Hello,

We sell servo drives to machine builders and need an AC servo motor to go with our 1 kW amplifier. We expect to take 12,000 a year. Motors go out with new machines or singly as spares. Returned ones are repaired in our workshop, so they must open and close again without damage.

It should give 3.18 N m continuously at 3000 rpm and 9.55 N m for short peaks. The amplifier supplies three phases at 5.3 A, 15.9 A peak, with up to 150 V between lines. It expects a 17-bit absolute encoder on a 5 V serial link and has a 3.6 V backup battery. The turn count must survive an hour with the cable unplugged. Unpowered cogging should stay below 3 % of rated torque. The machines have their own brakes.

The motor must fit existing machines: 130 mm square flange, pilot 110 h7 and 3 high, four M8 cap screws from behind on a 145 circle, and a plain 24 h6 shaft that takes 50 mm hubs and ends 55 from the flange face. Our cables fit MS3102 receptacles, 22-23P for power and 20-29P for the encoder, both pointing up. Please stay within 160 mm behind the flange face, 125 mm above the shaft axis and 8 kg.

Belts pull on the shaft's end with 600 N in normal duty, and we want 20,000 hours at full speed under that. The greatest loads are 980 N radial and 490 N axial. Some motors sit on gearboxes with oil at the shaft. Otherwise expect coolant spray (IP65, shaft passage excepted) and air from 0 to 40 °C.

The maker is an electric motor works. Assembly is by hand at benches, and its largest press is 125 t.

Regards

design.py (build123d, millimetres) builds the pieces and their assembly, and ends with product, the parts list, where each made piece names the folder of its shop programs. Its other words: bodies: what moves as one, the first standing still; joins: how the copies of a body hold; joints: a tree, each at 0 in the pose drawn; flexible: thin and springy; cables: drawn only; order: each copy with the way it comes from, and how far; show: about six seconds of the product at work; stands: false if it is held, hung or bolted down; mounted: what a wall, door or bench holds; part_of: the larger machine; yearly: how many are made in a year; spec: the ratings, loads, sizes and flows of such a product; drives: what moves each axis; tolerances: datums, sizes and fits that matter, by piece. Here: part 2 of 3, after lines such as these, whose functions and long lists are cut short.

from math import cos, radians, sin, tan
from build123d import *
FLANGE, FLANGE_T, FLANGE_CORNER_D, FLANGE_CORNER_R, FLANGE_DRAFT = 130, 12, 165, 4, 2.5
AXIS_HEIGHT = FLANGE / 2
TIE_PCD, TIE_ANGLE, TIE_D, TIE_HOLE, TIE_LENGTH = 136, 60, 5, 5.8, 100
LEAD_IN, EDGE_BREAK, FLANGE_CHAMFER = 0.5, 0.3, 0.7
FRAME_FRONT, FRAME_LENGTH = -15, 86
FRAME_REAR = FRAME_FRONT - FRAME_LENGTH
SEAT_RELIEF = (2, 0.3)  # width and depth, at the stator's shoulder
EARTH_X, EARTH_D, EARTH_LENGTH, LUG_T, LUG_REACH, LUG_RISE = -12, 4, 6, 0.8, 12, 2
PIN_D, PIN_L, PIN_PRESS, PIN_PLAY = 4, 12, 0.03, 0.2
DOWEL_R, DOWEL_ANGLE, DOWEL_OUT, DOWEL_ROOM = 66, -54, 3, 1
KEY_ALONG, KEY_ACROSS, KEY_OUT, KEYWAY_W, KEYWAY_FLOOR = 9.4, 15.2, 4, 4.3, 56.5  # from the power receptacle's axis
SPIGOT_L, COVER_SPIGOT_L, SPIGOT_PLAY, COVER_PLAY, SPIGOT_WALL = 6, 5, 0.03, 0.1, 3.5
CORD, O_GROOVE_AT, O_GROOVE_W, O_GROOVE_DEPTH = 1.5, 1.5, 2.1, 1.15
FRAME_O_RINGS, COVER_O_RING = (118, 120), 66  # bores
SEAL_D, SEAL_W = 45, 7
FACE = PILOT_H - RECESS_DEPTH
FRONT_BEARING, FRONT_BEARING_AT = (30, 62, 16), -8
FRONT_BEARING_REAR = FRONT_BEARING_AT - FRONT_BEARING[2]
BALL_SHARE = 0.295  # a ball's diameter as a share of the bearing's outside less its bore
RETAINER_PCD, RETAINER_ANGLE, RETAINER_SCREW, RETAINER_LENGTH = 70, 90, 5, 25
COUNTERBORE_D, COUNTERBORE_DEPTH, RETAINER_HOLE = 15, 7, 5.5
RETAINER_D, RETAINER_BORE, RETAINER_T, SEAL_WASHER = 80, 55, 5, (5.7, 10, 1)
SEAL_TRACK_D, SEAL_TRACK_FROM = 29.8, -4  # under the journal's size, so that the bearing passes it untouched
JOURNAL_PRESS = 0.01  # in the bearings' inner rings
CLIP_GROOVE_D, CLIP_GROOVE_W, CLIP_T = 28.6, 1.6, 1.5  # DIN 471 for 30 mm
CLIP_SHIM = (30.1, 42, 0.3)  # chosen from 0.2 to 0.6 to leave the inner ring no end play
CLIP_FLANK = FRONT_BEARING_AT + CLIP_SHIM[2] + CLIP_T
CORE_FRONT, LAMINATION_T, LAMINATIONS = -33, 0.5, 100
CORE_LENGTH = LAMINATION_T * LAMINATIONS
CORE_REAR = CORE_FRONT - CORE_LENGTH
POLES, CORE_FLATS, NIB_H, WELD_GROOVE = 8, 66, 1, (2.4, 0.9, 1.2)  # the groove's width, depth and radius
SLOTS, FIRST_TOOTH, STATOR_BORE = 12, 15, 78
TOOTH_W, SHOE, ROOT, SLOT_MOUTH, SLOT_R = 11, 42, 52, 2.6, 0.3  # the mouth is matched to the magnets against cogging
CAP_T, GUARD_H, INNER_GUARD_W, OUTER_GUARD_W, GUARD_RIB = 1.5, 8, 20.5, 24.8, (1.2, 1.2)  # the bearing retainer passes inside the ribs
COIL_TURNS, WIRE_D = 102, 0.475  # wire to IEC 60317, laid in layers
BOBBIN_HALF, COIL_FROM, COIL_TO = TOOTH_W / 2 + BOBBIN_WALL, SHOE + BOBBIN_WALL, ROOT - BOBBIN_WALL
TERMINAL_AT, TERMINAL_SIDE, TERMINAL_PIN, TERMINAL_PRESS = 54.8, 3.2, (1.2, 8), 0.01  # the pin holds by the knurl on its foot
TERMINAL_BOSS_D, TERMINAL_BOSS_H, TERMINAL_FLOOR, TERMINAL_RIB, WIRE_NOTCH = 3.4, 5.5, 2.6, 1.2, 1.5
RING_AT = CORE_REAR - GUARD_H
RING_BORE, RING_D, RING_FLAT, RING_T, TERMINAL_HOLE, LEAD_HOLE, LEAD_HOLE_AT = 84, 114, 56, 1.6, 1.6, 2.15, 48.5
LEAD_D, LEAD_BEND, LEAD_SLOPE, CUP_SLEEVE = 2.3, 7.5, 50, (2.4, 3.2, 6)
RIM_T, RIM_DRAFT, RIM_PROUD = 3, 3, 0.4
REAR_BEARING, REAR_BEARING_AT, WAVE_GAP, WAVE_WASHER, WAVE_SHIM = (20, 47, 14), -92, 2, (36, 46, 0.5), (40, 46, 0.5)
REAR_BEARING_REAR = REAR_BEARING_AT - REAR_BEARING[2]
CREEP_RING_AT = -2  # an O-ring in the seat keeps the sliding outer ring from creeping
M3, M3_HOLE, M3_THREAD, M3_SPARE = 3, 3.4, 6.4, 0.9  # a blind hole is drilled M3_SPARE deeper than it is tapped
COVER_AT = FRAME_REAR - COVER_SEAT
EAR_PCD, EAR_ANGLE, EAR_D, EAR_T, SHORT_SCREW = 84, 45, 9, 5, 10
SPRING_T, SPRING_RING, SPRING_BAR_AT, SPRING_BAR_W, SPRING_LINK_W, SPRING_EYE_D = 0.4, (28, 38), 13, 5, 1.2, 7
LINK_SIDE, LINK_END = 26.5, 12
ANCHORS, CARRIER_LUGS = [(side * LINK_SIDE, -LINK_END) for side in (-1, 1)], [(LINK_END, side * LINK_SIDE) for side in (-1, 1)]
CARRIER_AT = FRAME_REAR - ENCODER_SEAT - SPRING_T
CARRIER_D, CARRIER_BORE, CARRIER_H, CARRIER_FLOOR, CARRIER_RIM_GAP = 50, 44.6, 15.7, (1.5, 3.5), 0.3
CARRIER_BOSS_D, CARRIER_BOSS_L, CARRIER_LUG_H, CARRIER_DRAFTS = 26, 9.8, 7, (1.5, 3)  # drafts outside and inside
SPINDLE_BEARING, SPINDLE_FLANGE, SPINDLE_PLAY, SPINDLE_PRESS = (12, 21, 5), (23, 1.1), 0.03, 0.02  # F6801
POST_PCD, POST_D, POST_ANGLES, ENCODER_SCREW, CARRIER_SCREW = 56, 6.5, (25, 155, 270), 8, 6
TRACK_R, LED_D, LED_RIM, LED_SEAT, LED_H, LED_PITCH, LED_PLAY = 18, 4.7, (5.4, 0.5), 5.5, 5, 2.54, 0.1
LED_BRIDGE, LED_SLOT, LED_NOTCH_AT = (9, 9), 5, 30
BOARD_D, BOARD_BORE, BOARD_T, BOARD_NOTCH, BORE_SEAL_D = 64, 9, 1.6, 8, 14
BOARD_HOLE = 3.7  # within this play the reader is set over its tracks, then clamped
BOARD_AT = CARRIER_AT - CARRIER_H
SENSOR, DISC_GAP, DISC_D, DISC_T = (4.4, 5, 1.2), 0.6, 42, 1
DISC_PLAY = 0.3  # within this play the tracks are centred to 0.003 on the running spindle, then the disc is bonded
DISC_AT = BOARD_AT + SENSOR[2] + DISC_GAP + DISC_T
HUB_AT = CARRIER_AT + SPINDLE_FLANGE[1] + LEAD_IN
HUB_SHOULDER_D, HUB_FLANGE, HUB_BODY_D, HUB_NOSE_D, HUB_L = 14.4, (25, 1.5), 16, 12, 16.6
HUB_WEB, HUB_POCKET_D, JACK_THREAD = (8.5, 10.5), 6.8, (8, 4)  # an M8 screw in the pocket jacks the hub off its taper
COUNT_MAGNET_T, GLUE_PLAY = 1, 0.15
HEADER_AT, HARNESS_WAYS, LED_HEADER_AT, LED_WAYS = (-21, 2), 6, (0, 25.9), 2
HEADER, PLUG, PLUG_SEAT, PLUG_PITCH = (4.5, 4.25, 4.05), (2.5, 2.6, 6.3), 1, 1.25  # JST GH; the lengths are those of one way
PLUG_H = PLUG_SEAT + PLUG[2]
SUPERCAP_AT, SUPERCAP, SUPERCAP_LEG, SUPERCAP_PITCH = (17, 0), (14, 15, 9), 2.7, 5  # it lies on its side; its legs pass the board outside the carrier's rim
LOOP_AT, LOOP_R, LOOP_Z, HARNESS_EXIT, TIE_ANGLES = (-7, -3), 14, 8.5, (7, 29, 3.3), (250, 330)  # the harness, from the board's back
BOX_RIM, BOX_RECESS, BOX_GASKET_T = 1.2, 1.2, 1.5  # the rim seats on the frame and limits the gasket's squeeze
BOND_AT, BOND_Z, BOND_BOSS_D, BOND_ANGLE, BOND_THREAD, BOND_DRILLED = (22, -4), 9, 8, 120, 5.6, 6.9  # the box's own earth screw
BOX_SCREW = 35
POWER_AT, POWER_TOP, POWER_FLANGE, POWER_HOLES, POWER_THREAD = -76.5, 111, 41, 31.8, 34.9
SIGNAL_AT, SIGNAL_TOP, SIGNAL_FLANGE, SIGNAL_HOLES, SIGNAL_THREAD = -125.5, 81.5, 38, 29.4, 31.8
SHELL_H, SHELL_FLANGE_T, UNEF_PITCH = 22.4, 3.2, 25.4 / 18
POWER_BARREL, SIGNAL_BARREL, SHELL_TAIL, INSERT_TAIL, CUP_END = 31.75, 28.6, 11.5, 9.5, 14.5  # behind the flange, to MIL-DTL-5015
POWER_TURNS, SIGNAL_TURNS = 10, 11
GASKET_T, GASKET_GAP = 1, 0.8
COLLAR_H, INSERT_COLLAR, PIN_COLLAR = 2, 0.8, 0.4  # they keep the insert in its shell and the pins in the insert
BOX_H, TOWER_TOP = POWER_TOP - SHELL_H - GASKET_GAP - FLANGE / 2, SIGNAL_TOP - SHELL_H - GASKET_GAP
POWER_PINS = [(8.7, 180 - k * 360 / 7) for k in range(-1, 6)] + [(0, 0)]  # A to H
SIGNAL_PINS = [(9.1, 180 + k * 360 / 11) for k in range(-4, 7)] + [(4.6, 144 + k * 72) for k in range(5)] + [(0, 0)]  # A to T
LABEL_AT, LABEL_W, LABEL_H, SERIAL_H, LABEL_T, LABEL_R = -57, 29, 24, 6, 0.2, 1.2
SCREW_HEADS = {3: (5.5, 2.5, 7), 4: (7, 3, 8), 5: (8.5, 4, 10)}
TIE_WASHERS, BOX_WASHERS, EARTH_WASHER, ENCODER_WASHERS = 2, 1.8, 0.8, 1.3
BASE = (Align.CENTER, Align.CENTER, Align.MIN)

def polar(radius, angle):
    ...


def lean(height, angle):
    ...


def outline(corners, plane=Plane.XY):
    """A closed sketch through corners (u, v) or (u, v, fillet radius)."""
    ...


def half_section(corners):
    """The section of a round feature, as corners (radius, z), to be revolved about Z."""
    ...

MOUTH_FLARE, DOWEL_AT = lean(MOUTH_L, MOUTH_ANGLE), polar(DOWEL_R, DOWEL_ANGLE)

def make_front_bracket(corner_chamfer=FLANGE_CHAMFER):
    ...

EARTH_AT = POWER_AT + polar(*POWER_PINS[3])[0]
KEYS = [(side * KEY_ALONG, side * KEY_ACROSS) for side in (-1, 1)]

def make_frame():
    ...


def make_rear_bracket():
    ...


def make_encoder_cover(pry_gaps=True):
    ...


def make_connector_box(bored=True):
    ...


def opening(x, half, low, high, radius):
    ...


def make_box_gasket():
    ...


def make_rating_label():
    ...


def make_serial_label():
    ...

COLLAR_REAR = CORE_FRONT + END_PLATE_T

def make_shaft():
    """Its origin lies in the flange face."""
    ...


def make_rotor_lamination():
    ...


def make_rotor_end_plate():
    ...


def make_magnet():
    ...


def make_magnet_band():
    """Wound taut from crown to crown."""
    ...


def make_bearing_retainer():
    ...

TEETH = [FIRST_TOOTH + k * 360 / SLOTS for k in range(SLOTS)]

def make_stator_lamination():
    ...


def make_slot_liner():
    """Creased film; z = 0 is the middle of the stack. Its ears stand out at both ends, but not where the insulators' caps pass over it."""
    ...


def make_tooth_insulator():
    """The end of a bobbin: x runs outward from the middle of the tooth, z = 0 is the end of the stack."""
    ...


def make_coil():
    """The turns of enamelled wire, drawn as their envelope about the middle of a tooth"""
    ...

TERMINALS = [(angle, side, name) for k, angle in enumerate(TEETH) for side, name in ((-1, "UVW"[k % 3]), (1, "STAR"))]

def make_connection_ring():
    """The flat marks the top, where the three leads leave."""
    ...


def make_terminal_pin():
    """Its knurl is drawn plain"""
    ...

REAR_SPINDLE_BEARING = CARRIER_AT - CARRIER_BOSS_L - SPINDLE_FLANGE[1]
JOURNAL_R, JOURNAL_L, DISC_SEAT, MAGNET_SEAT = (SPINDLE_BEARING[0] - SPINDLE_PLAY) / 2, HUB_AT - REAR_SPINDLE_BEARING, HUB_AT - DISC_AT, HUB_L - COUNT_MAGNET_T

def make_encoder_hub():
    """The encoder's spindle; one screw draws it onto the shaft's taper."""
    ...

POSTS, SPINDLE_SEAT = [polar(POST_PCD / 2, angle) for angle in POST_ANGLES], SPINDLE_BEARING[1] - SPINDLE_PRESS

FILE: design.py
def make_encoder_carrier(machined=True):
    """A cup round the disc; the board is its lid."""
    (under, floor), rim, (outer, inner) = CARRIER_FLOOR, CARRIER_H - CARRIER_RIM_GAP, CARRIER_DRAFTS
    r, bore, boss, seat = CARRIER_D / 2, CARRIER_BORE / 2, CARRIER_BOSS_D / 2, SPINDLE_SEAT / 2
    with BuildPart() as carrier:
        revolve(half_section([(0, 0), (boss, 0), (boss + lean(under, 5), under, 0.8), (r, under), (r - lean(rim - under, outer), rim), (0, rim)]))
        # posts for the board and lugs for the spring, each tied to the wall
        for places, top in ((POSTS, CARRIER_H), (CARRIER_LUGS, CARRIER_LUG_H)):
            with BuildSketch(Plane.XY.offset(under)):
                for at in places:
                    SlotCenterPoint(Vector(at) * 0.85, at, POST_D + 2 * lean(top - under, outer))
            extrude(amount=top - under, taper=outer)
        with Locations(*CARRIER_LUGS):
            Cone(POST_D / 2 - 0.3, POST_D / 2 - 0.3 + lean(under, 5), under, align=BASE)
        revolve(half_section([(0, CARRIER_H), (bore + lean(CARRIER_H - floor, inner), CARRIER_H), (bore, floor, 1), (boss + lean(CARRIER_BOSS_L - floor, inner), floor, 1),
                              (boss, CARRIER_BOSS_L), (0, CARRIER_BOSS_L)]), mode=Mode.SUBTRACT)
        # the bridge that holds the LED
        with BuildSketch(Plane.XY.offset(floor)):
            with Locations((0, TRACK_R - LEAD_IN)):
                Rectangle(LED_BRIDGE[0], r - boss)
        extrude(amount=LED_BRIDGE[1] - floor, taper=inner)
        if machined:
            revolve(half_section([(0, 0), (seat + EDGE_BREAK, 0), (seat, EDGE_BREAK), (seat, CARRIER_BOSS_L - EDGE_BREAK), (seat + EDGE_BREAK, CARRIER_BOSS_L),
                                  (0, CARRIER_BOSS_L)]), mode=Mode.SUBTRACT)
            with Locations((0, TRACK_R)):
                Hole((LED_D + LED_PLAY) / 2)
                Cylinder(LED_RIM[0] / 2 + LED_PLAY, LED_SEAT, align=BASE, mode=Mode.SUBTRACT)
                Box(LED_SLOT, r, floor, align=(Align.CENTER, Align.MIN, Align.MIN), mode=Mode.SUBTRACT)
            with Locations(*CARRIER_LUGS):
                Hole(M3 / 2)
            with Locations(*[(*at, CARRIER_H) for at in POSTS]):
                Hole(M3 / 2, M3_THREAD + M3_SPARE)
    return carrier.part


def make_encoder_spring():
    """Two pairs of links at right angles: one pair ends on the bracket, the other on the carrier."""
    with BuildPart() as spring:
        with BuildSketch() as plan:
            Circle(SPRING_RING[1] / 2)
            with PolarLocations(0, 2, 0, 180):
                with Locations((0, SPRING_BAR_AT)):
                    Rectangle(2 * LINK_SIDE + SPRING_LINK_W, SPRING_BAR_W)
                with Locations(*ANCHORS):
                    Rectangle(SPRING_LINK_W, LINK_END + SPRING_BAR_AT, align=(Align.CENTER, Align.MIN))
                    Circle(SPRING_EYE_D / 2)
            fillet(plan.vertices(), 1)
        extrude(amount=SPRING_T)
        Hole(SPRING_RING[0] / 2)
        with Locations(*ANCHORS, *CARRIER_LUGS):
            Hole(M3_HOLE / 2)
    return spring.part


def make_encoder_board():
    with BuildPart() as board:
        with BuildSketch():
            Circle(BOARD_D / 2)
            # notches: for the key that reaches the spring's screws, and for the LED's leads
            for at in ANCHORS:
                SlotCenterPoint(Vector(at) * 1.2, at, BOARD_NOTCH, mode=Mode.SUBTRACT)
            add(outline(opening(0, LED_SLOT / 2, LED_NOTCH_AT, BOARD_D, 1)), mode=Mode.SUBTRACT)
        extrude(amount=BOARD_T)
        Hole(BOARD_BORE / 2)
        with Locations(*POSTS):
            Hole(BOARD_HOLE / 2)
    return board.part


def make_bore_seal():
    """A self-adhesive dot that shuts the board's bore once the hub's screw is tight."""
    with BuildPart() as dot:
        Cylinder(BORE_SEAL_D / 2, LABEL_T, align=BASE)
    return dot.part


def plain_ring(bore, outside, height, bevel=0):
    with BuildPart() as ring:
        Cylinder(outside / 2, height, align=BASE)
        Hole(bore / 2)
        if bevel:
            chamfer(ring.edges().filter_by(GeomType.CIRCLE), bevel)
    return ring.part


def make_code_disc():
    return plain_ring(HUB_BODY_D + DISC_PLAY, DISC_D, DISC_T, 0.2)


def make_turn_magnet():
    return plain_ring(HUB_NOSE_D + GLUE_PLAY, HUB_BODY_D, COUNT_MAGNET_T, 0.2)


def make_encoder_led():
    with BuildPart() as led:
        revolve(half_section([(0, -LED_RIM[1]), (LED_RIM[0] / 2, -LED_RIM[1]), (LED_RIM[0] / 2, 0), (LED_D / 2, 0), (LED_D / 2, LED_H, 1.5), (0, LED_H)]))
    return led.part


def make_photodiode_chip():
    with BuildPart() as chip:
        Box(*SENSOR, align=BASE)
        Box(SENSOR[0] + 2, SENSOR[1] - 0.15, 0.15, align=BASE)
    return chip.part


def make_supercapacitor():
    # its legs are drawn as far as the board
    end, middle, wire, bend = SUPERCAP[0] / 2, SUPERCAP[2] / 2, 0.6, 1
    with BuildPart() as capacitor:
        with BuildLine(Plane.XZ.offset(SUPERCAP_PITCH / 2)) as leg:
            FilletPolyline((end + SUPERCAP_LEG, 0), (end + SUPERCAP_LEG, middle), (end, middle), radius=bend)
        with BuildSketch():
            with Locations((end + SUPERCAP_LEG, -SUPERCAP_PITCH / 2)):
                Circle(wire / 2)
        sweep(path=leg.line)
        mirror(about=Plane.XZ)
        Box(*SUPERCAP, align=BASE)
    return capacitor.part


def gh_sizes(ways):
    """A JST GH plug's span between its end contacts, the place of its key, and the width of its latch."""
    span = (ways - 1) * PLUG_PITCH
    return span, -0.4 * span, 1 + span / 3


def gh_header(ways):
    span, key, latch = gh_sizes(ways)
    with BuildPart() as header:
        Box(HEADER[0] + span, *HEADER[1:], align=BASE)
        with Locations((0, 0, PLUG_SEAT)):
            Box(PLUG[0] + span + 0.1, PLUG[1] + 0.1, HEADER[2], align=BASE, mode=Mode.SUBTRACT)
            # keyway, and the window that the latch catches in
            with Locations((key, -PLUG[1] / 2)):
                Box(1.1, 0.9, HEADER[2], align=BASE, mode=Mode.SUBTRACT)
            with Locations((0, HEADER[1] / 2, 0.5)):
                Box(latch + 0.2, 2, 1.55, align=BASE, mode=Mode.SUBTRACT)
    return header.part


def gh_plug(ways):
    (span, key, latch), side = gh_sizes(ways), PLUG[1] / 2
    with BuildPart() as plug:
        Box(PLUG[0] + span, *PLUG[1:], align=BASE)
        with Locations((key, -side)):
            Box(1, 0.8, PLUG[2], align=BASE)
        # latch arm, freed on three sides, with its barb
        with Locations((0, side - 0.7)):
            Box(latch + 0.6, 0.6, PLUG[2] - 0.8, align=BASE, mode=Mode.SUBTRACT)
        with Locations((0, side)):
            with GridLocations(latch + 0.3, 0, 2, 1):
                Box(0.3, 1, PLUG[2] - 0.8, align=BASE, mode=Mode.SUBTRACT)
        extrude(outline([(side, 0.7), (side + 0.4, 1.8), (side + 0.4, 2), (side, 2)], Plane.YZ), amount=latch / 2, both=True)
    return plug.part


def make_board_header():
    return gh_header(HARNESS_WAYS)


def make_harness_plug():
    return gh_plug(HARNESS_WAYS)


def make_led_header():
    return gh_header(LED_WAYS)


def make_led_plug():
    return gh_plug(LED_WAYS)


def make_harness_tie():
    return plain_ring(2.8, 3.6, 2)


# ---------------------------------------------------------------- standard parts

def receptacle_shell(flange, holes, thread, turns, barrel):
    """MS3102 box-mounting shell; its coupling thread is drawn as rings"""
    crest, root, bore, top = thread / 2, thread / 2 - 0.8, thread / 2 - 2.1, SHELL_H - 2.4
    rings = [(r, top - (k + f) * UNEF_PITCH) for k in range(turns) for r, f in ((root, 0), (crest, 0.4), (crest, 0.55), (root, 0.9))]
    band = top - (turns + 0.2) * UNEF_PITCH
    with BuildPart() as shell:
        with BuildSketch():
            RectangleRounded(flange, flange, 3.5)
        extrude(amount=SHELL_FLANGE_T)
        revolve(half_section([(0, SHELL_H), (root - 0.4, SHELL_H), (root, SHELL_H - 0.4), *rings[:-1], (root, band + 0.4), (crest, band), (crest, 0),
                              (barrel / 2, 0), (barrel / 2, -SHELL_TAIL), (0, -SHELL_TAIL)]))
        revolve(half_section([(0, SHELL_H), (bore + 0.3, SHELL_H), (bore, SHELL_H - 0.3), (bore, SHELL_FLANGE_T), (bore - 2.7, SHELL_FLANGE_T),
                              (bore - 2.7, -SHELL_TAIL), (0, -SHELL_TAIL)]), mode=Mode.SUBTRACT)
        Cylinder(bore - 2.7 + INSERT_COLLAR, COLLAR_H, align=BASE, mode=Mode.SUBTRACT)
        with Locations((bore, 0, SHELL_FLANGE_T)):
            Box(2, 2, SHELL_H - SHELL_FLANGE_T - 3, align=BASE)
        with GridLocations(holes, holes, 2, 2):
            Hole(M3_HOLE / 2)
    return shell.part


def receptacle_insert(thread, pins, pin_d):
    with BuildPart() as insert:
        with Locations((0, 0, -INSERT_TAIL)):
            Cylinder(thread / 2 - 4.8, INSERT_TAIL + SHELL_FLANGE_T + 1, align=BASE)
        Cylinder(thread / 2 - 4.8 + INSERT_COLLAR, COLLAR_H, align=BASE)
        with Locations(*[polar(*pin) for pin in pins]):
            Hole(pin_d / 2)
            Cylinder(pin_d / 2 + PIN_COLLAR, COLLAR_H, align=BASE, mode=Mode.SUBTRACT)
    return insert.part


def receptacle_pin(pin_d):
    with BuildPart() as pin:
        revolve(half_section([(0, 1 - CUP_END), (pin_d / 3, 1 - CUP_END), (pin_d / 3, -CUP_END), (pin_d / 2, -CUP_END), (pin_d / 2, SHELL_H - 4, 0.45 * pin_d), (0, SHELL_H - 4)]))
        Cylinder(pin_d / 2 + PIN_COLLAR, COLLAR_H, align=BASE)
    return pin.part


def receptacle_gasket(flange, holes, barrel):
    with BuildPart() as gasket:
        with BuildSketch():
            RectangleRounded(flange, flange, 3.5)
            Circle(barrel / 2 + 0.4, mode=Mode.SUBTRACT)
            with GridLocations(holes, holes, 2, 2):
                Circle(M3_HOLE / 2, mode=Mode.SUBTRACT)
        extrude(amount=GASKET_T)
    return gasket.part


def make_power_receptacle():
    return receptacle_shell(POWER_FLANGE, POWER_HOLES, POWER_THREAD, POWER_TURNS, POWER_BARREL)


def make_power_insert():
    return receptacle_insert(POWER_THREAD, POWER_PINS, 2.4)


def make_power_pin():
    return receptacle_pin(2.4)


def make_power_gasket():
    return receptacle_gasket(POWER_FLANGE, POWER_HOLES, POWER_BARREL)


def make_cup_sleeve():
    return plain_ring(*CUP_SLEEVE)


def make_encoder_receptacle():
    return receptacle_shell(SIGNAL_FLANGE, SIGNAL_HOLES, SIGNAL_THREAD, SIGNAL_TURNS, SIGNAL_BARREL)


def make_encoder_insert():
    return receptacle_insert(SIGNAL_THREAD, SIGNAL_PINS, 1.6)


def make_encoder_pin():
    return receptacle_pin(1.6)


def make_encoder_gasket():
    return receptacle_gasket(SIGNAL_FLANGE, SIGNAL_HOLES, SIGNAL_BARREL)


def cap_screw(d, length, washers=0):
    """A socket cap screw; with captive washers of that height, the origin lies under them and the shank is that much shorter."""
    (head, key, washer_d), seat = SCREW_HEADS[d], washers
    tip, top = seat - length, seat + d
    collar = [(washer_d / 2, 0), (washer_d / 2, 0.5 * seat), (washer_d / 2 - 0.3, 0.5 * seat), (washer_d / 2 - 0.3, seat)] if washers else []
    with BuildPart() as screw:
        revolve(half_section([(0, tip), (0.38 * d, tip), (d / 2, tip + 0.12 * d), (d / 2, 0), *collar, (head / 2, seat), (head / 2, top, 0.12 * d), (0, top)]))
        with BuildSketch(Plane.XY.offset(top)):
            RegularPolygon(key / 2, 6, major_radius=False)
        extrude(amount=-0.55 * d, mode=Mode.SUBTRACT)
    return screw.part


def make_tie_bolt():
    return cap_screw(TIE_D, TIE_LENGTH, TIE_WASHERS)


def make_retainer_screw():
    return cap_screw(RETAINER_SCREW, RETAINER_LENGTH)


def make_retainer_washer():
    """A bonded seal: its steel ring takes the screw's load and its rubber lip shuts the hole; drawn as one ring"""
    return plain_ring(*SEAL_WASHER)


def make_dowel_pin():
    with BuildPart() as pin:
        Cylinder(PIN_D / 2, PIN_L, align=BASE)
        chamfer(pin.edges().filter_by(GeomType.CIRCLE), 0.1 * PIN_D)
    return pin.part


def make_box_screw():
    return cap_screw(M3, BOX_SCREW, BOX_WASHERS)


def make_cover_screw():
    return cap_screw(M3, SHORT_SCREW)


def make_board_screw():
    return cap_screw(M3, ENCODER_SCREW, ENCODER_WASHERS)


def make_carrier_screw():
    """A button head, ISO 7380."""
    head, height, key = 5.7, 1.65, 2
    with BuildPart() as screw:
        revolve(half_section([(0, -CARRIER_SCREW), (0.38 * M3, -CARRIER_SCREW), (M3 / 2, 0.12 * M3 - CARRIER_SCREW), (M3 / 2, 0), (head / 2, 0), (head / 2, 0.25),
                              (0.4 * head, 0.7 * height, 1.5), (0.22 * head, height), (0, height)]))
        with BuildSketch(Plane.XY.offset(height)):
            RegularPolygon(key / 2, 6, major_radius=False)
        extrude(amount=-1.1, mode=Mode.SUBTRACT)
    return screw.part


def make_earth_screw():
    return cap_screw(EARTH_D, EARTH_LENGTH, EARTH_WASHER)


def make_earth_terminal():
    with BuildPart() as terminal:
        with BuildSketch():
            Circle(4)
            Rectangle(LUG_REACH, 3, align=(Align.MIN, Align.CENTER))
            Circle(2.15, mode=Mode.SUBTRACT)
        extrude(amount=LUG_T)
        with BuildSketch(Plane.YZ.offset(LUG_REACH)):
            with Locations((0, LUG_RISE)):
                Circle(1.9)
        extrude(amount=-5)
    return terminal.part


def make_clip_shim():
    return plain_ring(*CLIP_SHIM)


def make_wave_shim():
    return plain_ring(*WAVE_SHIM)


def bearing_inner(bore, outside, width, edge=1):
    r, rim = bore / 2, bore / 2 + 0.16 * (outside - bore)
    with BuildPart() as ring:
        revolve(half_section([(r, 0, edge), (rim, 0), (rim, width), (r, width, edge)]))
        with Locations((0, 0, width / 2)):
            Torus((bore + outside) / 4, BALL_SHARE * (outside - bore) / 2 + 0.03, mode=Mode.SUBTRACT)
    return ring.part


def bearing_outer(bore, outside, width, edge=1, flange=None):
    """The outer ring with its two seals; the balls are drawn as the ring that they sweep"""
    r, rim, lip = outside / 2, outside / 2 - 0.15 * (outside - bore), bore / 2 + 0.16 * (outside - bore) + 0.05
    side = [(rim, 1.5 * edge), (lip, 1.5 * edge), (lip, edge / 2), (rim + 0.6 * edge, edge / 2), (rim + 0.6 * edge, 0), (r, 0, edge)]
    with BuildPart() as ring:
        revolve(half_section(side + [(u, width - v, *radius) for u, v, *radius in reversed(side)]))
        with Locations((0, 0, width / 2)):
            Torus((bore + outside) / 4, BALL_SHARE * (outside - bore) / 2)
        if flange:
            revolve(half_section([(r - 2 * edge, 0), (flange[0] / 2, 0), (flange[0] / 2, flange[1]), (r - 2 * edge, flange[1])]))
    return ring.part


def make_spindle_bearing_inner():
    return bearing_inner(*SPINDLE_BEARING, EDGE_BREAK)

def make_spindle_bearing_outer():
    return bearing_outer(*SPINDLE_BEARING, EDGE_BREAK, SPINDLE_FLANGE)


def make_front_bearing_inner():
    return bearing_inner(*FRONT_BEARING)


def make_front_bearing_outer():
    return bearing_outer(*FRONT_BEARING)


def make_rear_bearing_inner():
    return bearing_inner(*REAR_BEARING)


def make_rear_bearing_outer():
    return bearing_outer(*REAR_BEARING)


def make_circlip():
    with BuildPart() as clip:
        with BuildSketch():
            with Locations((0, -0.8)):
                Circle(CLIP_GROOVE_D / 2 + 2.7)
            with Locations((0, CLIP_GROOVE_D / 2 + 2)):
                RectangleRounded(12, 6, 2)
            Circle(CLIP_GROOVE_D / 2, mode=Mode.SUBTRACT)
            Rectangle(3, CLIP_GROOVE_D, align=(Align.CENTER, Align.MIN), mode=Mode.SUBTRACT)
            with Locations((-3.7, CLIP_GROOVE_D / 2 + 2.5), (3.7, CLIP_GROOVE_D / 2 + 2.5)):
                Circle(1, mode=Mode.SUBTRACT)
        extrude(amount=CLIP_T)
    return clip.part


def make_wave_washer():
    """Three waves of 0.5 mm strip, drawn 0.1 into both faces that it presses."""
    bore, outside, strip = WAVE_WASHER
    swing = (WAVE_GAP + 0.2 - strip) / 2
    with BuildPart() as washer:
        with BuildLine() as rims:
            for r in (bore / 2, outside / 2):
                Spline(*[(*polar(r, a), (WAVE_GAP - strip) / 2 + swing * cos(radians(3 * a))) for a in range(0, 360, 10)], periodic=True)
        extrude(Face.make_surface_from_curves(*rims.edges()), amount=strip, dir=(0, 0, 1))
    return washer.part


def make_oil_seal():
    """Its lip is drawn 0.15 into the shaft. The open side, with the garter spring, faces outward, so it goes on back first, over a fitting sleeve."""
    lip, r = SEAL_TRACK_D / 2, SEAL_D / 2
    with BuildPart() as seal:
        revolve(half_section([(r - 0.4, 0), (r, 0.8), (r, SEAL_W, 0.4), (r - 2.2, SEAL_W, 0.4), (r - 2.5, 1.6, 0.5), (lip + 2, 1.6, 0.5), (lip + 1.8, 3.6), (lip + 3.2, 4.4, 0.5),
                              (lip + 3.2, SEAL_W - 0.6, 0.6), (lip + 0.7, SEAL_W - 0.6), (lip - 0.15, 5), (lip + 0.8, 2.4), (lip + 0.6, 0)]))
    return seal.part


def o_ring(bore):
    with BuildPart() as ring:
        Torus((bore + CORD) / 2, CORD / 2)
    return ring.part


def make_front_o_ring():
    return o_ring(FRAME_O_RINGS[0])


def make_rear_o_ring():
    return o_ring(FRAME_O_RINGS[1])


def make_cover_o_ring():
    return o_ring(COVER_O_RING)


def make_seat_o_ring():
    return o_ring(REAR_BEARING[1])


# ---------------------------------------------------------------- places

def forward(station):
    """On the shaft's axis at that station, z toward the shaft's end and y up."""
    return Plane((station, 0, AXIS_HEIGHT), x_dir=(0, 1, 0), z_dir=(1, 0, 0)).location


def rearward(station):
    """On the shaft's axis at that station, z toward the encoder and y up."""
    return Plane((station, 0, AXIS_HEIGHT), x_dir=(0, -1, 0), z_dir=(-1, 0, 0)).location


def above(station, height, across=0):
    """Upright, at that height over the shaft's axis."""
    return Location((station, across, AXIS_HEIGHT + height))


def round_about(place, radius, angles):
    return [place * Rot(0, 0, angle) * Pos(radius, 0, 0) for angle in angles]


def square(place, pitch):
    return [place * Pos(x, y, 0) for x in (-pitch / 2, pitch / 2) for y in (-pitch / 2, pitch / 2)]


POWER_PLACE, SIGNAL_PLACE = above(POWER_AT, POWER_TOP - SHELL_H), above(SIGNAL_AT, SIGNAL_TOP - SHELL_H)
BOX_PLACE, BOARD_BACK = above(POWER_AT, FLANGE / 2), rearward(BOARD_AT - BOARD_T)
LUG_PLACES = [above(EARTH_AT, FLANGE / 2, EARTH_X) * Rot(0, 0, 90), BOX_PLACE * Pos(*BOND_AT, BOND_Z) * Rot(0, 0, BOND_ANGLE) * Rot(180, 0, 0)]
TERMINAL_PLACES = [rearward(CORE_REAR) * Rot(0, 0, angle) * Pos(TERMINAL_AT, side * TERMINAL_SIDE) for angle, side, _ in TERMINALS]
SPINDLE_PLACES = [rearward(CARRIER_AT + SPINDLE_FLANGE[1]), forward(REAR_SPINDLE_BEARING)]
O_RING_AT = O_GROOVE_AT + O_GROOVE_W / 2
SQUEEZE, BOX_SQUEEZE = (GASKET_T - GASKET_GAP) / 2, (BOX_GASKET_T - BOX_RECESS) / 2

if __name__ == "__main__":
    stator_lamination, rotor_lamination, insulator, coil = make_stator_lamination(), make_rotor_lamination(), make_tooth_insulator(), make_coil()
    liner, terminal_pin, dowel_pin, cup_sleeve, harness_tie = make_slot_liner(), make_terminal_pin(), make_dowel_pin(), make_cup_sleeve(), make_harness_tie()
    magnet, end_plate, power_pin, encoder_pin = make_magnet(), make_rotor_end_plate(), make_power_pin(), make_encoder_pin()
    spindle_inner, spindle_outer, earth_terminal, earth_screw = make_spindle_bearing_inner(), make_spindle_bearing_outer(), make_earth_terminal(), make_earth_screw()
    tie_bolt, retainer_screw, retainer_washer = make_tie_bolt(), make_retainer_screw(), make_retainer_washer()
    box_screw, cover_screw, board_screw, carrier_screw = make_box_screw(), make_cover_screw(), make_board_screw(), make_carrier_screw()
    layers = [rearward(CORE_FRONT - k * LAMINATION_T) for k in range(LAMINATIONS)]
    insulator_places = [place for end in (forward(CORE_FRONT), rearward(CORE_REAR)) for place in round_about(end, (SHOE + ROOT) / 2, TEETH)]
    retainer_angles = [RETAINER_ANGLE + 120 * k for k in range(3)]
    cover_screw_places = round_about(rearward(COVER_AT - EAR_T), EAR_PCD / 2, range(EAR_ANGLE, 360, 90)) + square(SIGNAL_PLACE * Pos(0, 0, SHELL_FLANGE_T), SIGNAL_HOLES)
    side = Plane((LABEL_AT, -FLANGE / 2, AXIS_HEIGHT), x_dir=(1, 0, 0), z_dir=(0, -1, 0)).location
    assembly = Compound(children=[
        forward(FRAME_FRONT) * make_frame(),  # Frame-1
        forward(0) * make_front_bracket(),  # Front bracket-1
        rearward(FRAME_REAR) * make_rear_bracket(),  # Rear bracket-1
        rearward(COVER_AT) * make_encoder_cover(),  # Encoder cover-1
        BOX_PLACE * make_connector_box(),  # Connector box-1
        above(POWER_AT, FLANGE / 2 - BOX_SQUEEZE) * make_box_gasket(),  # Box gasket-1
        side * Pos(0, -1) * make_rating_label(),  # Rating label-1
        side * Pos(0, (LABEL_H + SERIAL_H) / 2 - 0.8) * make_serial_label(),  # Serial label-1
        *[place * stator_lamination for place in layers],  # Stator lamination
        *[place * liner for place in round_about(rearward(CORE_FRONT - CORE_LENGTH / 2), 0, [angle - 180 / SLOTS for angle in TEETH])],  # Slot liner
        *[place * insulator for place in insulator_places],  # Tooth insulator
        *[place * Pos(0, 0, TERMINAL_FLOOR) * terminal_pin for place in TERMINAL_PLACES],  # Terminal pin
        *[place * coil for place in round_about(rearward(CORE_FRONT - CORE_LENGTH / 2), (SHOE + ROOT) / 2, TEETH)],  # Coil
        rearward(RING_AT) * make_connection_ring(),  # Connection ring-1
        *[BOX_PLACE * Pos(*at, KEY_OUT - PIN_L) * dowel_pin for at in KEYS],  # Key pin
        *[forward(station) * Pos(*DOWEL_AT) * dowel_pin for station in (FRAME_FRONT + DOWEL_OUT - PIN_L, FRAME_REAR - DOWEL_OUT)],  # Dowel pin
        forward(0) * make_shaft(),  # Shaft-1
        *[place * rotor_lamination for place in layers],  # Rotor lamination
        *[rearward(station) * end_plate for station in (COLLAR_REAR, CORE_REAR)],  # Rotor end plate
        *[place * magnet for place in round_about(rearward(CORE_FRONT), 0, range(0, 360, 360 // POLES))],  # Magnet
        rearward(CORE_FRONT) * make_magnet_band(),  # Magnet band-1
        rearward(FRONT_BEARING_AT) * make_front_bearing_inner(),  # Front bearing inner-1
        rearward(FRONT_BEARING_AT) * make_front_bearing_outer(),  # Front bearing outer-1
        rearward(REAR_BEARING_AT) * make_rear_bearing_inner(),  # Rear bearing inner-1
        rearward(REAR_BEARING_AT) * make_rear_bearing_outer(),  # Rear bearing outer-1
        forward(FRONT_BEARING_AT) * make_clip_shim(),  # Clip shim-1
        forward(CLIP_FLANK - CLIP_T) * make_circlip(),  # Circlip-1
        rearward(FRONT_BEARING_REAR) * make_bearing_retainer(),  # Bearing retainer-1
        *[place * retainer_washer for place in round_about(forward(FACE - COUNTERBORE_DEPTH), RETAINER_PCD / 2, retainer_angles)],  # Retainer washer
        *[place * retainer_screw for place in round_about(forward(FACE - COUNTERBORE_DEPTH + SEAL_WASHER[2]), RETAINER_PCD / 2, retainer_angles)],  # Retainer screw, thread lock
        rearward(REAR_BEARING_REAR) * make_wave_washer(),  # Wave washer-1
        rearward(REAR_BEARING_REAR - WAVE_GAP) * make_wave_shim(),  # Wave shim-1
        rearward(FRAME_REAR - CREEP_RING_AT) * make_seat_o_ring(),  # Seat O-ring-1
        forward(FACE - SEAL_W) * make_oil_seal(),  # Oil seal-1
        forward(FRAME_FRONT - O_RING_AT) * make_front_o_ring(),  # Front O-ring-1
        forward(FRAME_REAR + O_RING_AT) * make_rear_o_ring(),  # Rear O-ring-1
        forward(COVER_AT - O_RING_AT) * make_cover_o_ring(),  # Cover O-ring-1
        *[place * tie_bolt for place in round_about(rearward(FRAME_REAR - RIM_T), TIE_PCD / 2, range(90 - TIE_ANGLE, 360, 90))],  # Tie bolt
        *[place * earth_terminal for place in LUG_PLACES],  # Earth terminal
        *[place * Pos(0, 0, LUG_T) * earth_screw for place in LUG_PLACES],  # Earth screw
        POWER_PLACE * Pos(0, 0, SQUEEZE - GASKET_T) * make_power_gasket(),  # Power gasket-1
        POWER_PLACE * make_power_receptacle(),  # Power receptacle-1
        POWER_PLACE * make_power_insert(),  # Power insert-1
        *[POWER_PLACE * Pos(*polar(*pin)) * power_pin for pin in POWER_PINS],  # Power pin
        *[POWER_PLACE * Pos(*polar(*pin), -INSERT_TAIL - CUP_SLEEVE[2]) * cup_sleeve for pin in POWER_PINS[:3]],  # Cup sleeve
        *[place * box_screw for place in square(POWER_PLACE * Pos(0, 0, SHELL_FLANGE_T), POWER_HOLES)],  # Box screw
        rearward(CARRIER_AT) * make_encoder_carrier(),  # Encoder carrier-1
        rearward(CARRIER_AT) * Pos(0, TRACK_R, LED_SEAT) * make_encoder_led(),  # Encoder LED-1
        *[place * spindle_inner for place in SPINDLE_PLACES],  # Spindle bearing inner
        *[place * spindle_outer for place in SPINDLE_PLACES],  # Spindle bearing outer
        rearward(HUB_AT) * make_encoder_hub(),  # Encoder hub-1
        rearward(DISC_AT) * make_code_disc(),  # Code disc-1
        rearward(HUB_AT - MAGNET_SEAT) * make_turn_magnet(),  # Turn magnet-1
        rearward(HUB_AT - HUB_WEB[1]) * cover_screw,  # Hub screw, thread lock-1
        rearward(CARRIER_AT + SPRING_T) * make_encoder_spring(),  # Encoder spring-1
        *[rearward(CARRIER_AT + SPRING_T) * Pos(*at) * Rot(180, 0, 0) * carrier_screw for at in CARRIER_LUGS],  # Carrier screw, thread lock
        *[rearward(CARRIER_AT) * Pos(*at) * board_screw for at in ANCHORS],  # Anchor screw, thread lock
        rearward(BOARD_AT) * make_encoder_board(),  # Encoder board-1
        forward(BOARD_AT) * Pos(0, TRACK_R) * make_photodiode_chip(),  # Photodiode chip-1
        BOARD_BACK * Pos(*HEADER_AT) * make_board_header(),  # Board header-1
        BOARD_BACK * Pos(*HEADER_AT, PLUG_SEAT) * make_harness_plug(),  # Harness plug-1
        BOARD_BACK * Pos(*LED_HEADER_AT) * make_led_header(),  # LED header-1
        BOARD_BACK * Pos(*LED_HEADER_AT, PLUG_SEAT) * make_led_plug(),  # LED plug-1
        BOARD_BACK * Pos(*SUPERCAP_AT) * make_supercapacitor(),  # Supercapacitor-1
        BOARD_BACK * make_bore_seal(),  # Bore seal-1
        *[BOARD_BACK * Pos(*at) * board_screw for at in POSTS],  # Board screw, thread lock
        *[place * Rot(90, 0, 0) * Pos(0, 0, -1) * harness_tie for place in round_about(BOARD_BACK * Pos(*LOOP_AT, LOOP_Z), LOOP_R, TIE_ANGLES)],  # Harness tie
        SIGNAL_PLACE * Pos(0, 0, SQUEEZE - GASKET_T) * make_encoder_gasket(),  # Encoder gasket-1
        SIGNAL_PLACE * make_encoder_receptacle(),  # Encoder receptacle-1
        SIGNAL_PLACE * make_encoder_insert(),  # Encoder insert-1
        *[SIGNAL_PLACE * Pos(*polar(*pin)) * encoder_pin for pin in SIGNAL_PINS],  # Encoder pin
        *[place * cover_screw for place in cover_screw_places],  # Cover screw, thread lock
    ])


# ---------------------------------------------------------------- wiring

FRONT, REAR, TOP, DOWN, SIDE = [1, 0, 0], [-1, 0, 0], [0, 0, 1], [0, 0, -1], [0, -1, 0]


def spot(place, point, way):
    """A point of a cable on the motor's body, and its direction there."""
    start = (place * Pos(*point)).position
    return ["body", [round(v, 2) for v in start], [round(v, 3) for v in ((place * Pos(*point) * Pos(*way)).position - start).normalized()]]


def cable(d, finish, place, way):
    return {"d": d, "finish": finish, "through": [spot(place, *step) for step in way]}


def phase_lead(phase, colour):
    """From its hole in the connection ring up the ring's back, on a slope through window and grommet, into its sleeve and solder cup."""
    (x, y), back = polar(*POWER_PINS[phase]), RING_AT - RING_T - LEAD_D / 2
    cup, shift, rise = POWER_AT + x, LEAD_BEND - polar(LEAD_BEND, LEAD_SLOPE)[0], polar(LEAD_BEND, LEAD_SLOPE)[1]
    low, high = RING_FLAT + rise, RING_FLAT + rise + lean(cup - back - 2 * shift, 90 - LEAD_SLOPE)
    slope = (lean(1, LEAD_SLOPE), 0, 1)
    return cable(LEAD_D, colour, above(0, 0, y), [((back, 0, LEAD_HOLE_AT), TOP), ((back, 0, RING_FLAT), TOP), ((back + shift, 0, low), slope), ((cup - shift, 0, high), slope),
                                                  ((cup, 0, high + rise), TOP), ((cup, 0, POWER_TOP - SHELL_H - CUP_END), TOP)])


def earth_lead():
    """From the frame's terminal to pin D."""
    (x, y), cup = polar(*POWER_PINS[3]), BOX_H + GASKET_GAP - CUP_END
    return cable(LEAD_D, "green plastic", BOX_PLACE, [((x, EARTH_X + LUG_REACH, LUG_RISE), (0, 1, 0)), ((x, y + LUG_RISE - cup, LUG_RISE), (0, 1, 0)), ((x, y, cup), TOP)])


def bond_lead():
    """From the box's terminal, in a falling arc, into the frame's terminal beside the earth lead."""
    start, x = Vector(BOND_AT) + Vector(polar(LUG_REACH, BOND_ANGLE)), EARTH_AT - POWER_AT
    radius = (start.X - x) / (1 + sin(radians(BOND_ANGLE)))
    centre, drop = start + Vector(polar(radius, BOND_ANGLE + 90)), BOND_Z - 2 * LUG_RISE
    arc = [(tuple(centre + Vector(*polar(radius, BOND_ANGLE - 90 + share * (270 - BOND_ANGLE)), LUG_RISE + drop * height)), (*polar(1, BOND_ANGLE + share * (270 - BOND_ANGLE)), fall))
           for share, height, fall in ((0, 1, 0), (1 / 3, 0.85, -0.2), (2 / 3, 0.45, -0.3), (1, 0.07, -0.2))]
    return cable(LEAD_D, "green plastic", BOX_PLACE, [*arc, ((x, EARTH_X + LUG_REACH, LUG_RISE), (0, -1, 0))])


def coil_tail(place):
    """From the coil through the guard's notch to its terminal pin."""
    return cable(WIRE_D, "copper", place, [((x, 0, (TERMINAL_BOSS_H + GUARD_H) / 2), FRONT) for x in (COIL_TO - TERMINAL_AT, -TERMINAL_PIN[0] / 2)])


def led_lead(side):
    """Out through the carrier's slot, up past the board's notch, and over into the plug."""
    base, low, top, y = LED_SEAT - LED_RIM[1], sum(CARRIER_FLOOR) / 2, CARRIER_H + BOARD_T + PLUG_H, LED_NOTCH_AT + 1
    x, plug, bend, turn = side * LED_PITCH / 2, side * PLUG_PITCH / 2, base - low, (y - LED_HEADER_AT[1]) / 2
    return cable(0.6, "white plastic", rearward(CARRIER_AT), [
        ((x, TRACK_R, base), DOWN), ((x, TRACK_R + bend, low), (0, 1, 0)), ((x, y - bend, low), (0, 1, 0)), ((x, y, base), TOP),
        ((plug, y, top), TOP), ((plug, y - turn, top + turn), (0, -1, 0)), ((plug, y - 2 * turn, top), DOWN)])


def harness_wire(k, pin, colour):
    """From the plug in a tied service loop behind the closed encoder, then up the tower to its solder cup."""
    x, side, layer, bend = HEADER_AT[0] - (k - 2.5) * PLUG_PITCH, (k // 2 - 1) * 0.85, (k % 2 - 0.5) * 0.85, 2.7
    loop = [(tuple(Vector(LOOP_AT) + Vector(*polar(LOOP_R + side, a), LOOP_Z + layer)), (*polar(1, a + 90), 0)) for a in range(210, 371, 40)]
    wire = cable(0.8, colour, BOARD_BACK, [((x, HEADER_AT[1], PLUG_H), TOP), ((x, HEADER_AT[1] - bend, PLUG_H + bend), (0, -1, 0)), *loop,
                                           (tuple(Vector(HARNESS_EXIT) + Vector(side, 0, layer)), (0, 1, 0))])
    wire["through"].append(spot(SIGNAL_PLACE, (*polar(*SIGNAL_PINS[pin]), -CUP_END), TOP))
    return wire


def copies(name, count, first=1):
    return [f"{name}-{k}" for k in range(first, first + count)]


def male(d, pitch, length):
    return [{"male": True, "d": d, "pitch": pitch, "from": [0, 0, 0], "to": [0, 0, -length]}]


def female(d, pitch, points, way, depth):
    return [{"male": False, "d": d, "pitch": pitch, "from": [round(v, 3) for v in p], "to": [round(v + depth * w, 3) for v, w in zip(p, way)]} for p in points]


def fit(d, z, size, **more):
    """The tolerance of a round face about a piece's own axis."""
    return {"at": [0, -d / 2, z], "size": size, **more}


def put(names, side=None, travel=30, **more):
    return {"put": [names] if isinstance(names, str) else names, **({"from": side, "travel": travel} if side else {}), **more}


STATOR_STACK, ROTOR_STACK = copies("Stator lamination", LAMINATIONS), copies("Rotor lamination", LAMINATIONS)
INSULATORS, COILS, MAGNETS = copies("Tooth insulator", 2 * SLOTS), copies("Coil", SLOTS), copies("Magnet", POLES)
LINERS, TERMINAL_PINS = copies("Slot liner", SLOTS), copies("Terminal pin", len(TERMINALS))
SPINDLE_INNERS, SPINDLE_OUTERS = copies("Spindle bearing inner", 2), copies("Spindle bearing outer", 2)
POWER_UNIT = ["Power receptacle-1", "Power insert-1", *copies("Power pin", len(POWER_PINS))]
SIGNAL_UNIT = ["Encoder receptacle-1", "Encoder insert-1", *copies("Encoder pin", len(SIGNAL_PINS))]
POWER_NAME = "circular power receptacle MS3102A22-23P, 8 solder pins, 500 V 23 A"
SIGNAL_NAME = "circular signal receptacle MS3102A20-29P, 17 solder pins"
FRONT_BEARING_NAME = "deep groove ball bearing 6206-2RZ, 30 x 62 x 16"
REAR_BEARING_NAME = "deep groove ball bearing 6204-2RZ, 20 x 47 x 14"
SPINDLE_BEARING_NAME = "flanged deep groove ball bearing F6801-2RZ, 12 x 21 x 5"
ENCODER_SCREW_PIECE = {"bought": "socket cap screw M3x8 with captive spring and plain washers", "material": "steel", "finish": "zinc steel", "grams": 1.1,
                       "threads": male(M3, 0.5, ENCODER_SCREW - ENCODER_WASHERS)}
PAINT = "#26282a paint"
SPIGOT_LANDS = (O_GROOVE_AT / 2, SPIGOT_L - 1)
K5 = [round(limit - JOURNAL_PRESS, 3) for limit in (0.002, 0.011)]  # ISO 286 from 18 to 30 mm, about the journals as drawn
CORNERS = [(x, y) for x in (-0.5, 0.5) for y in (-0.5, 0.5)]

product = {
    "name": "AC servo motor 1 kW, 130 mm flange",
    "yearly": 12000,
    "pieces": {
        "Frame": {"folder": "frame", "material": "aluminium 6063-T6", "finish": PAINT,
                  "threads": female(M3, 0.5, [(x * POWER_HOLES, FLANGE / 2, POWER_AT - FRAME_FRONT + z * POWER_HOLES) for x, z in CORNERS], (0, -1, 0), 7)
                  + female(EARTH_D, 0.7, [(EARTH_X, FLANGE / 2, EARTH_AT - FRAME_FRONT)], (0, -1, 0), 6)},
        # face and pilot are bare; the flange's edges and back are painted black like the frame
        "Front bracket": {"folder": "front_bracket", "material": "aluminium A356", "finish": "aluminium"},
        "Rear bracket": {"folder": "rear_bracket", "material": "aluminium A380", "finish": PAINT},
        "Encoder cover": {"folder": "encoder_cover", "material": "aluminium A380", "finish": PAINT},
        "Connector box": {"folder": "connector_box", "material": "aluminium A380", "finish": PAINT},
        "Box gasket": {"folder": "box_gasket", "material": "rubber NBR", "finish": "black rubber"},
        "Rating label": {"folder": "rating_label", "material": "PET", "finish": "#d6d3c4 plastic"},
        "Serial label": {"folder": "serial_label", "material": "PET", "finish": "#d6d3c4 plastic"},
        "Stator lamination": {"folder": "stator_lamination", "material": "electrical steel M400-50A", "finish": "steel"},
        "Tooth insulator": {"folder": "tooth_insulator", "material": "PBT-GF30 V0", "finish": "#d9c98c plastic"},
        "Connection ring": {"folder": "connection_ring", "material": "FR4", "finish": "green"},
        "Shaft": {"folder": "shaft", "material": "steel C45", "finish": "steel"},
        "Rotor lamination": {"folder": "rotor_lamination", "material": "electrical steel M400-50A", "finish": "steel"},
        "Rotor end plate": {"folder": "rotor_end_plate", "material": "stainless steel 304", "finish": "stainless steel"},
        "Bearing retainer": {"folder": "bearing_retainer", "material": "structural steel S355", "finish": "zinc steel"},
        "Encoder hub": {"folder": "encoder_hub", "material": "stainless steel 303", "finish": "stainless steel"},
        "Encoder carrier": {"folder": "encoder_carrier", "material": "aluminium A380", "finish": "aluminium"},
        "Encoder spring": {"folder": "encoder_spring", "material": "stainless spring steel 301", "finish": "stainless steel", "flexible": True},
        "Bore seal": {"folder": "bore_seal", "material": "PET", "finish": "black plastic"},
        "Encoder board": {"folder": "encoder_board", "material": "FR4", "finish": "green"},
        # only film, wire and tape are bought, on reels: the maker's inserter cuts and creases each liner as it pushes it in,
        # and its winders lay each coil on its tooth and the band on the rotor
        "Slot liner": {"bought": "slot insulation film DMD 0.25 mm, class F, slit to 56", "material": "PET", "finish": "#e8e4d8 plastic", "grams": 0.8},
        "Coil": {"bought": f"enamelled copper winding wire {WIRE_D} mm, class F, {COIL_TURNS} turns", "material": "copper", "finish": "copper", "grams": 23.9},
        "Magnet": {"bought": "NdFeB loaf magnet N42SH, 22 x 5 x 49.6, crown R22, nickel plated", "material": "NdFeB", "finish": "nickel", "grams": 33},
        "Magnet band": {"bought": "aramid roving tape with epoxy, 0.25 mm", "material": "aramid", "finish": "#c9a93c plastic", "grams": 4},
        "Front bearing inner": {"bought": FRONT_BEARING_NAME, "material": "bearing steel 100Cr6", "finish": "steel", "grams": 60},
        "Front bearing outer": {"bought": FRONT_BEARING_NAME, "material": "bearing steel 100Cr6", "finish": "steel", "grams": 140},
        "Rear bearing inner": {"bought": REAR_BEARING_NAME, "material": "bearing steel 100Cr6", "finish": "steel", "grams": 30},
        "Rear bearing outer": {"bought": REAR_BEARING_NAME, "material": "bearing steel 100Cr6", "finish": "steel", "grams": 76},
        "Spindle bearing inner": {"bought": SPINDLE_BEARING_NAME, "material": "bearing steel 100Cr6", "finish": "steel", "grams": 2},
        "Spindle bearing outer": {"bought": SPINDLE_BEARING_NAME, "material": "bearing steel 100Cr6", "finish": "steel", "grams": 4.5},
        "Terminal pin": {"bought": "tinned brass terminal pin 1.2 x 8, with a knurled foot", "material": "brass", "finish": "tin", "grams": 0.08},
        "Key pin": {"bought": "ISO2338 4x12"},
        "Dowel pin": {"bought": "ISO2338 4x12"},
        "Clip shim": {"bought": "shim ring DIN 988, 30 x 42 x 0.3", "material": "steel", "finish": "steel", "grams": 1.6},
        "Wave shim": {"bought": "hardened shim ring 40 x 46 x 0.5", "material": "spring steel", "finish": "steel", "grams": 1.6},
        "Circlip": {"bought": "circlip DIN 471, 30 x 1.5", "material": "spring steel", "finish": "blackened steel", "grams": 3.3, "flexible": True},
        "Wave washer": {"bought": "wave spring washer for a 47 mm bearing, 46 x 36 x 0.5, free height 3.5, 120 N", "material": "spring steel",
                        "finish": "blackened steel", "grams": 2.5, "flexible": True},
        "Oil seal": {"bought": "radial shaft seal 30 x 45 x 7, NBR", "material": "rubber NBR", "finish": "black rubber", "grams": 10},
        "Front O-ring": {"bought": "ORING 118x1.5", "material": "rubber NBR"},
        "Rear O-ring": {"bought": "ORING 120x1.5", "material": "rubber NBR"},
        "Cover O-ring": {"bought": "ORING 66x1.5", "material": "rubber NBR"},
        "Seat O-ring": {"bought": "ORING 47x1.5", "material": "rubber NBR"},
        "Retainer washer": {"bought": "bonded sealing washer M5, 5.7 x 10 x 1, steel with an NBR lip", "material": "steel", "finish": "blackened steel", "grams": 0.4},
        "Retainer screw, thread lock": {"bought": "ISO4762 M5x25", "finish": "blackened steel"},
        "Tie bolt": {"bought": "socket cap screw M5x100 with captive spring and plain washers", "material": "steel", "finish": "blackened steel", "grams": 18,
                     "threads": male(TIE_D, 0.8, TIE_LENGTH - TIE_WASHERS)},
        "Box screw": {"bought": "socket cap screw M3x35 with captive spring and toothed washers, pre-coated with thread sealant", "material": "steel", "finish": "blackened steel", "grams": 2.7,
                      "threads": male(M3, 0.5, BOX_SCREW - BOX_WASHERS)},
        "Earth screw": {"bought": "socket cap screw M4x6 with captive toothed washer", "material": "steel", "finish": "zinc steel", "grams": 1.9,
                        "threads": male(EARTH_D, 0.7, EARTH_LENGTH - EARTH_WASHER)},
        "Cover screw, thread lock": {"bought": "ISO4762 M3x10", "finish": "blackened steel"},
        "Hub screw, thread lock": {"bought": "ISO4762 M3x10", "finish": "blackened steel"},
        "Board screw, thread lock": ENCODER_SCREW_PIECE,
        "Anchor screw, thread lock": ENCODER_SCREW_PIECE,
        "Carrier screw, thread lock": {"bought": "ISO7380 M3x6"},

        "Earth terminal": {"bought": "crimp ring terminal M4, 1.25 to 2.5 mm2", "material": "copper", "finish": "tin", "grams": 0.8},
        "Cup sleeve": {"bought": "heat-shrink sleeve 4.8 / 2.4, 600 V", "material": "rubber EPDM", "finish": "black rubber", "grams": 0.03},
        "Harness tie": {"bought": "polyester lacing tape, 2 mm", "material": "fabric", "finish": "white plastic", "grams": 0.02},
        "Power gasket": {"bought": "flange gasket for MS shell 22, NBR, 1 mm", "material": "rubber NBR", "finish": "black rubber", "grams": 1.2},
        "Power receptacle": {"bought": POWER_NAME, "material": "aluminium", "finish": PAINT, "grams": 27},
        "Power insert": {"bought": POWER_NAME, "material": "bakelite", "finish": "#1f3a6b plastic", "grams": 9},
        "Power pin": {"bought": POWER_NAME, "material": "brass", "finish": "gold", "grams": 1.2},
        "Encoder gasket": {"bought": "flange gasket for MS shell 20, NBR, 1 mm", "material": "rubber NBR", "finish": "black rubber", "grams": 1.1},
        "Encoder receptacle": {"bought": SIGNAL_NAME, "material": "aluminium", "finish": PAINT, "grams": 24},
        "Encoder insert": {"bought": SIGNAL_NAME, "material": "bakelite", "finish": "#1f3a6b plastic", "grams": 7},
        "Encoder pin": {"bought": SIGNAL_NAME, "material": "brass", "finish": "gold", "grams": 0.5},
        # disc and chip are made to the maker's order as a pair
        "Code disc": {"bought": "chrome-on-glass code disc for a 17-bit absolute encoder, 42 x 16.3 x 1", "material": "glass", "finish": "clear", "grams": 2.9},
        "Turn magnet": {"bought": "bonded ring magnet 16 x 12 x 1, 0.65 T, magnetised axially, two poles on each face", "material": "NdFeB", "finish": "dark grey", "grams": 0.5},
        "Encoder LED": {"bought": "infrared LED 850 nm 20 mA, TO-46 with collimating lens and isolated case", "material": "steel", "finish": "gold", "grams": 0.3},
        "Photodiode chip": {"bought": "17-bit optical encoder chip, 3.3 V, clear TSSOP-16", "material": "epoxy", "finish": "dark grey plastic", "grams": 0.1},
        "Supercapacitor": {"bought": "supercapacitor KEMET FMU0H334ZF, 0.33 F, 5.5 V, 105 C", "material": "PBT", "finish": "black plastic", "grams": 3.5},
        "Board header": {"bought": "keyed header JST BM06B-GHS-TBT, 6 ways, 1 A", "material": "PA6", "finish": "white plastic", "grams": 0.2},
        "Harness plug": {"bought": "latching plug JST GHR-06V-S, 6 ways, 1 A", "material": "PBT", "finish": "white plastic", "grams": 0.2},
        "LED header": {"bought": "keyed header JST BM02B-GHS-TBT, 2 ways, 1 A", "material": "PA6", "finish": "white plastic", "grams": 0.1},
        "LED plug": {"bought": "latching plug JST GHR-02V-S, 2 ways, 1 A", "material": "PBT", "finish": "white plastic", "grams": 0.1},
    },
    "bodies": {
        "body": ["Frame-1"],
        "rotor": ["Shaft-1", *ROTOR_STACK, *copies("Rotor end plate", 2), *MAGNETS, "Magnet band-1", "Front bearing inner-1", "Rear bearing inner-1", "Circlip-1",
                  "Clip shim-1", "Encoder hub-1", *SPINDLE_INNERS, "Code disc-1", "Turn magnet-1", "Hub screw, thread lock-1"],
    },
    "joins": [
        # both stacks are laser-welded along their grooves; the stator's is ground outside, and shrunk into the frame along its keys
        *[[a, b, "weld"] for stack in (STATOR_STACK, ROTOR_STACK) for a, b in zip(stack, stack[1:])],
        *[[name, "Frame-1", "press"] for name in [*STATOR_STACK[int(SEAT_RELIEF[0] / LAMINATION_T):], *copies("Key pin", 2), *copies("Dowel pin", 2)]],
        *[[name, STATOR_STACK[LAMINATIONS // 2], "glue"] for name in LINERS],
        *[[name, STATOR_STACK[0 if k < SLOTS else -1], "glue"] for k, name in enumerate(INSULATORS)],
        *[[coil_name, name, "glue"] for coil_name, name in zip(COILS, INSULATORS[SLOTS:])],
        *[["Connection ring-1", name, "glue"] for name in INSULATORS[SLOTS:]],
        *[[name, INSULATORS[SLOTS + k // 2], "press"] for k, name in enumerate(TERMINAL_PINS)],
        *[[name, "Connection ring-1", "solder"] for name in TERMINAL_PINS],
        *[[sleeve, pin, "press"] for sleeve, pin in zip(copies("Cup sleeve", 3), copies("Power pin", 3))],
        # the core sits on a knurl, which is drawn plain; the oil seal is drawn at size and is tight by its rubber
        *[[name, "Shaft-1", "press"] for name in [*ROTOR_STACK, *copies("Rotor end plate", 2), "Front bearing inner-1", "Rear bearing inner-1"]],
        ["Oil seal-1", "Front bracket-1", "press"],
        *[[name, ROTOR_STACK[LAMINATIONS // 2], "glue"] for name in MAGNETS],
        *[["Magnet band-1", name, "glue"] for name in MAGNETS],
        # the encoder's bearings stand back to back; the inner rings are bonded while a weight of 20 N preloads them
        *[[name, "Encoder carrier-1", "press"] for name in SPINDLE_OUTERS], *[[name, "Encoder hub-1", "glue"] for name in SPINDLE_INNERS],
        ["Code disc-1", "Encoder hub-1", "glue"], ["Turn magnet-1", "Encoder hub-1", "glue"], ["Encoder LED-1", "Encoder carrier-1", "glue"],
        ["Photodiode chip-1", "Encoder board-1", "solder"], ["Board header-1", "Encoder board-1", "solder"], ["Harness plug-1", "Board header-1", "snap"],
        ["LED header-1", "Encoder board-1", "solder"], ["LED plug-1", "LED header-1", "snap"], ["Bore seal-1", "Encoder board-1", "glue"],
        ["Supercapacitor-1", "Encoder board-1", "solder"],  # its case is bedded in epoxy as well
        ["Rating label-1", "Frame-1", "glue"], ["Serial label-1", "Frame-1", "glue"],
    ],
    "joints": [{"name": "shaft", "type": "hinge", "on": "body", "moves": "rotor", "at": [0, 0, AXIS_HEIGHT], "axis": FRONT}],
    # Direct drive at 3000 rpm: 0.7 N m per ampere when warm, less 0.3 N m for iron loss, seal and bearings; cogging is 2 % of the rating.
    "drives": [{"joint": "shaft", "by": ["Coil-1", "Magnet-1"], "rated": 3.18, "peak": 9.55, "speed": 18000, "brake": False}],
    # Motor rail: the amplifier's inverter, three phases of 135 V and 5.3 A rated, 150 V and 15.9 A peak, on pins A, B and C (23 A);
    #   leads of 1.25 mm2 reach the connection ring, whose U, V and W layers each feed four coils; their other ends meet on its star layer.
    # Earth: pin D, by a lead of 1.25 mm2 to its own screw on a bare seat of the frame, and on by a second lead to the box's own screw.
    #   Toothed washers bond the power receptacle through its screws; bare joint faces and threads earth the brackets and the cover.
    # The leads are soldered to their cups, as MS3102 contacts ask, and sleeved; their 40 mm to spare for that lie folded in the front of the box
    # Encoder rail: the amplifier's 5 V, 80 mA, by the harness to the board, which makes 3.3 V for the chips and drives the LED through its plug.
    # Backup rail: the amplifier's 3.6 V battery, under 40 uA, by the harness to the turn counter; with the cable off, the board's 0.33 F
    #   keep the count for 2 hours from the battery's voltage, and 4 from the 5 V's. The position goes back on an RS-485 pair.
    # There is no brake, fan or fuse; the amplifier holds the stop circuit and the overload trip.
    "cables": [
        *[phase_lead(phase, colour) for phase, colour in enumerate(("red plastic", "white plastic", "black plastic"))],
        earth_lead(), bond_lead(),
        *[coil_tail(place) for place in TERMINAL_PLACES],
        led_lead(-1), led_lead(1),
        # data on pin C, inverted data on D, 5 V on S, shield on N, battery on F, ground on G
        *[harness_wire(k, pin, f"{colour} plastic") for k, (pin, colour) in enumerate(((2, "blue"), (3, "white"), (15, "red"), (12, "green"), (5, "orange"), (6, "black")))],
    ],
    # soldering, varnishing, magnetising, balancing and teaching the encoder its zero place no piece and aren't listed
    "order": [
        {"group": "stator", "steps": [
            put(STATOR_STACK[0]), *[put(name, REAR, 10) for name in STATOR_STACK[1:]],
            put(LINERS, REAR, 60), put(INSULATORS[:SLOTS], FRONT), put(INSULATORS[SLOTS:], REAR), put(TERMINAL_PINS, REAR, 15), put(COILS, in_place="wound"),
            put("Connection ring-1", REAR)]},
        {"group": "rotor core", "steps": [put(ROTOR_STACK[0]), *[put(name, REAR, 10) for name in ROTOR_STACK[1:]]]},
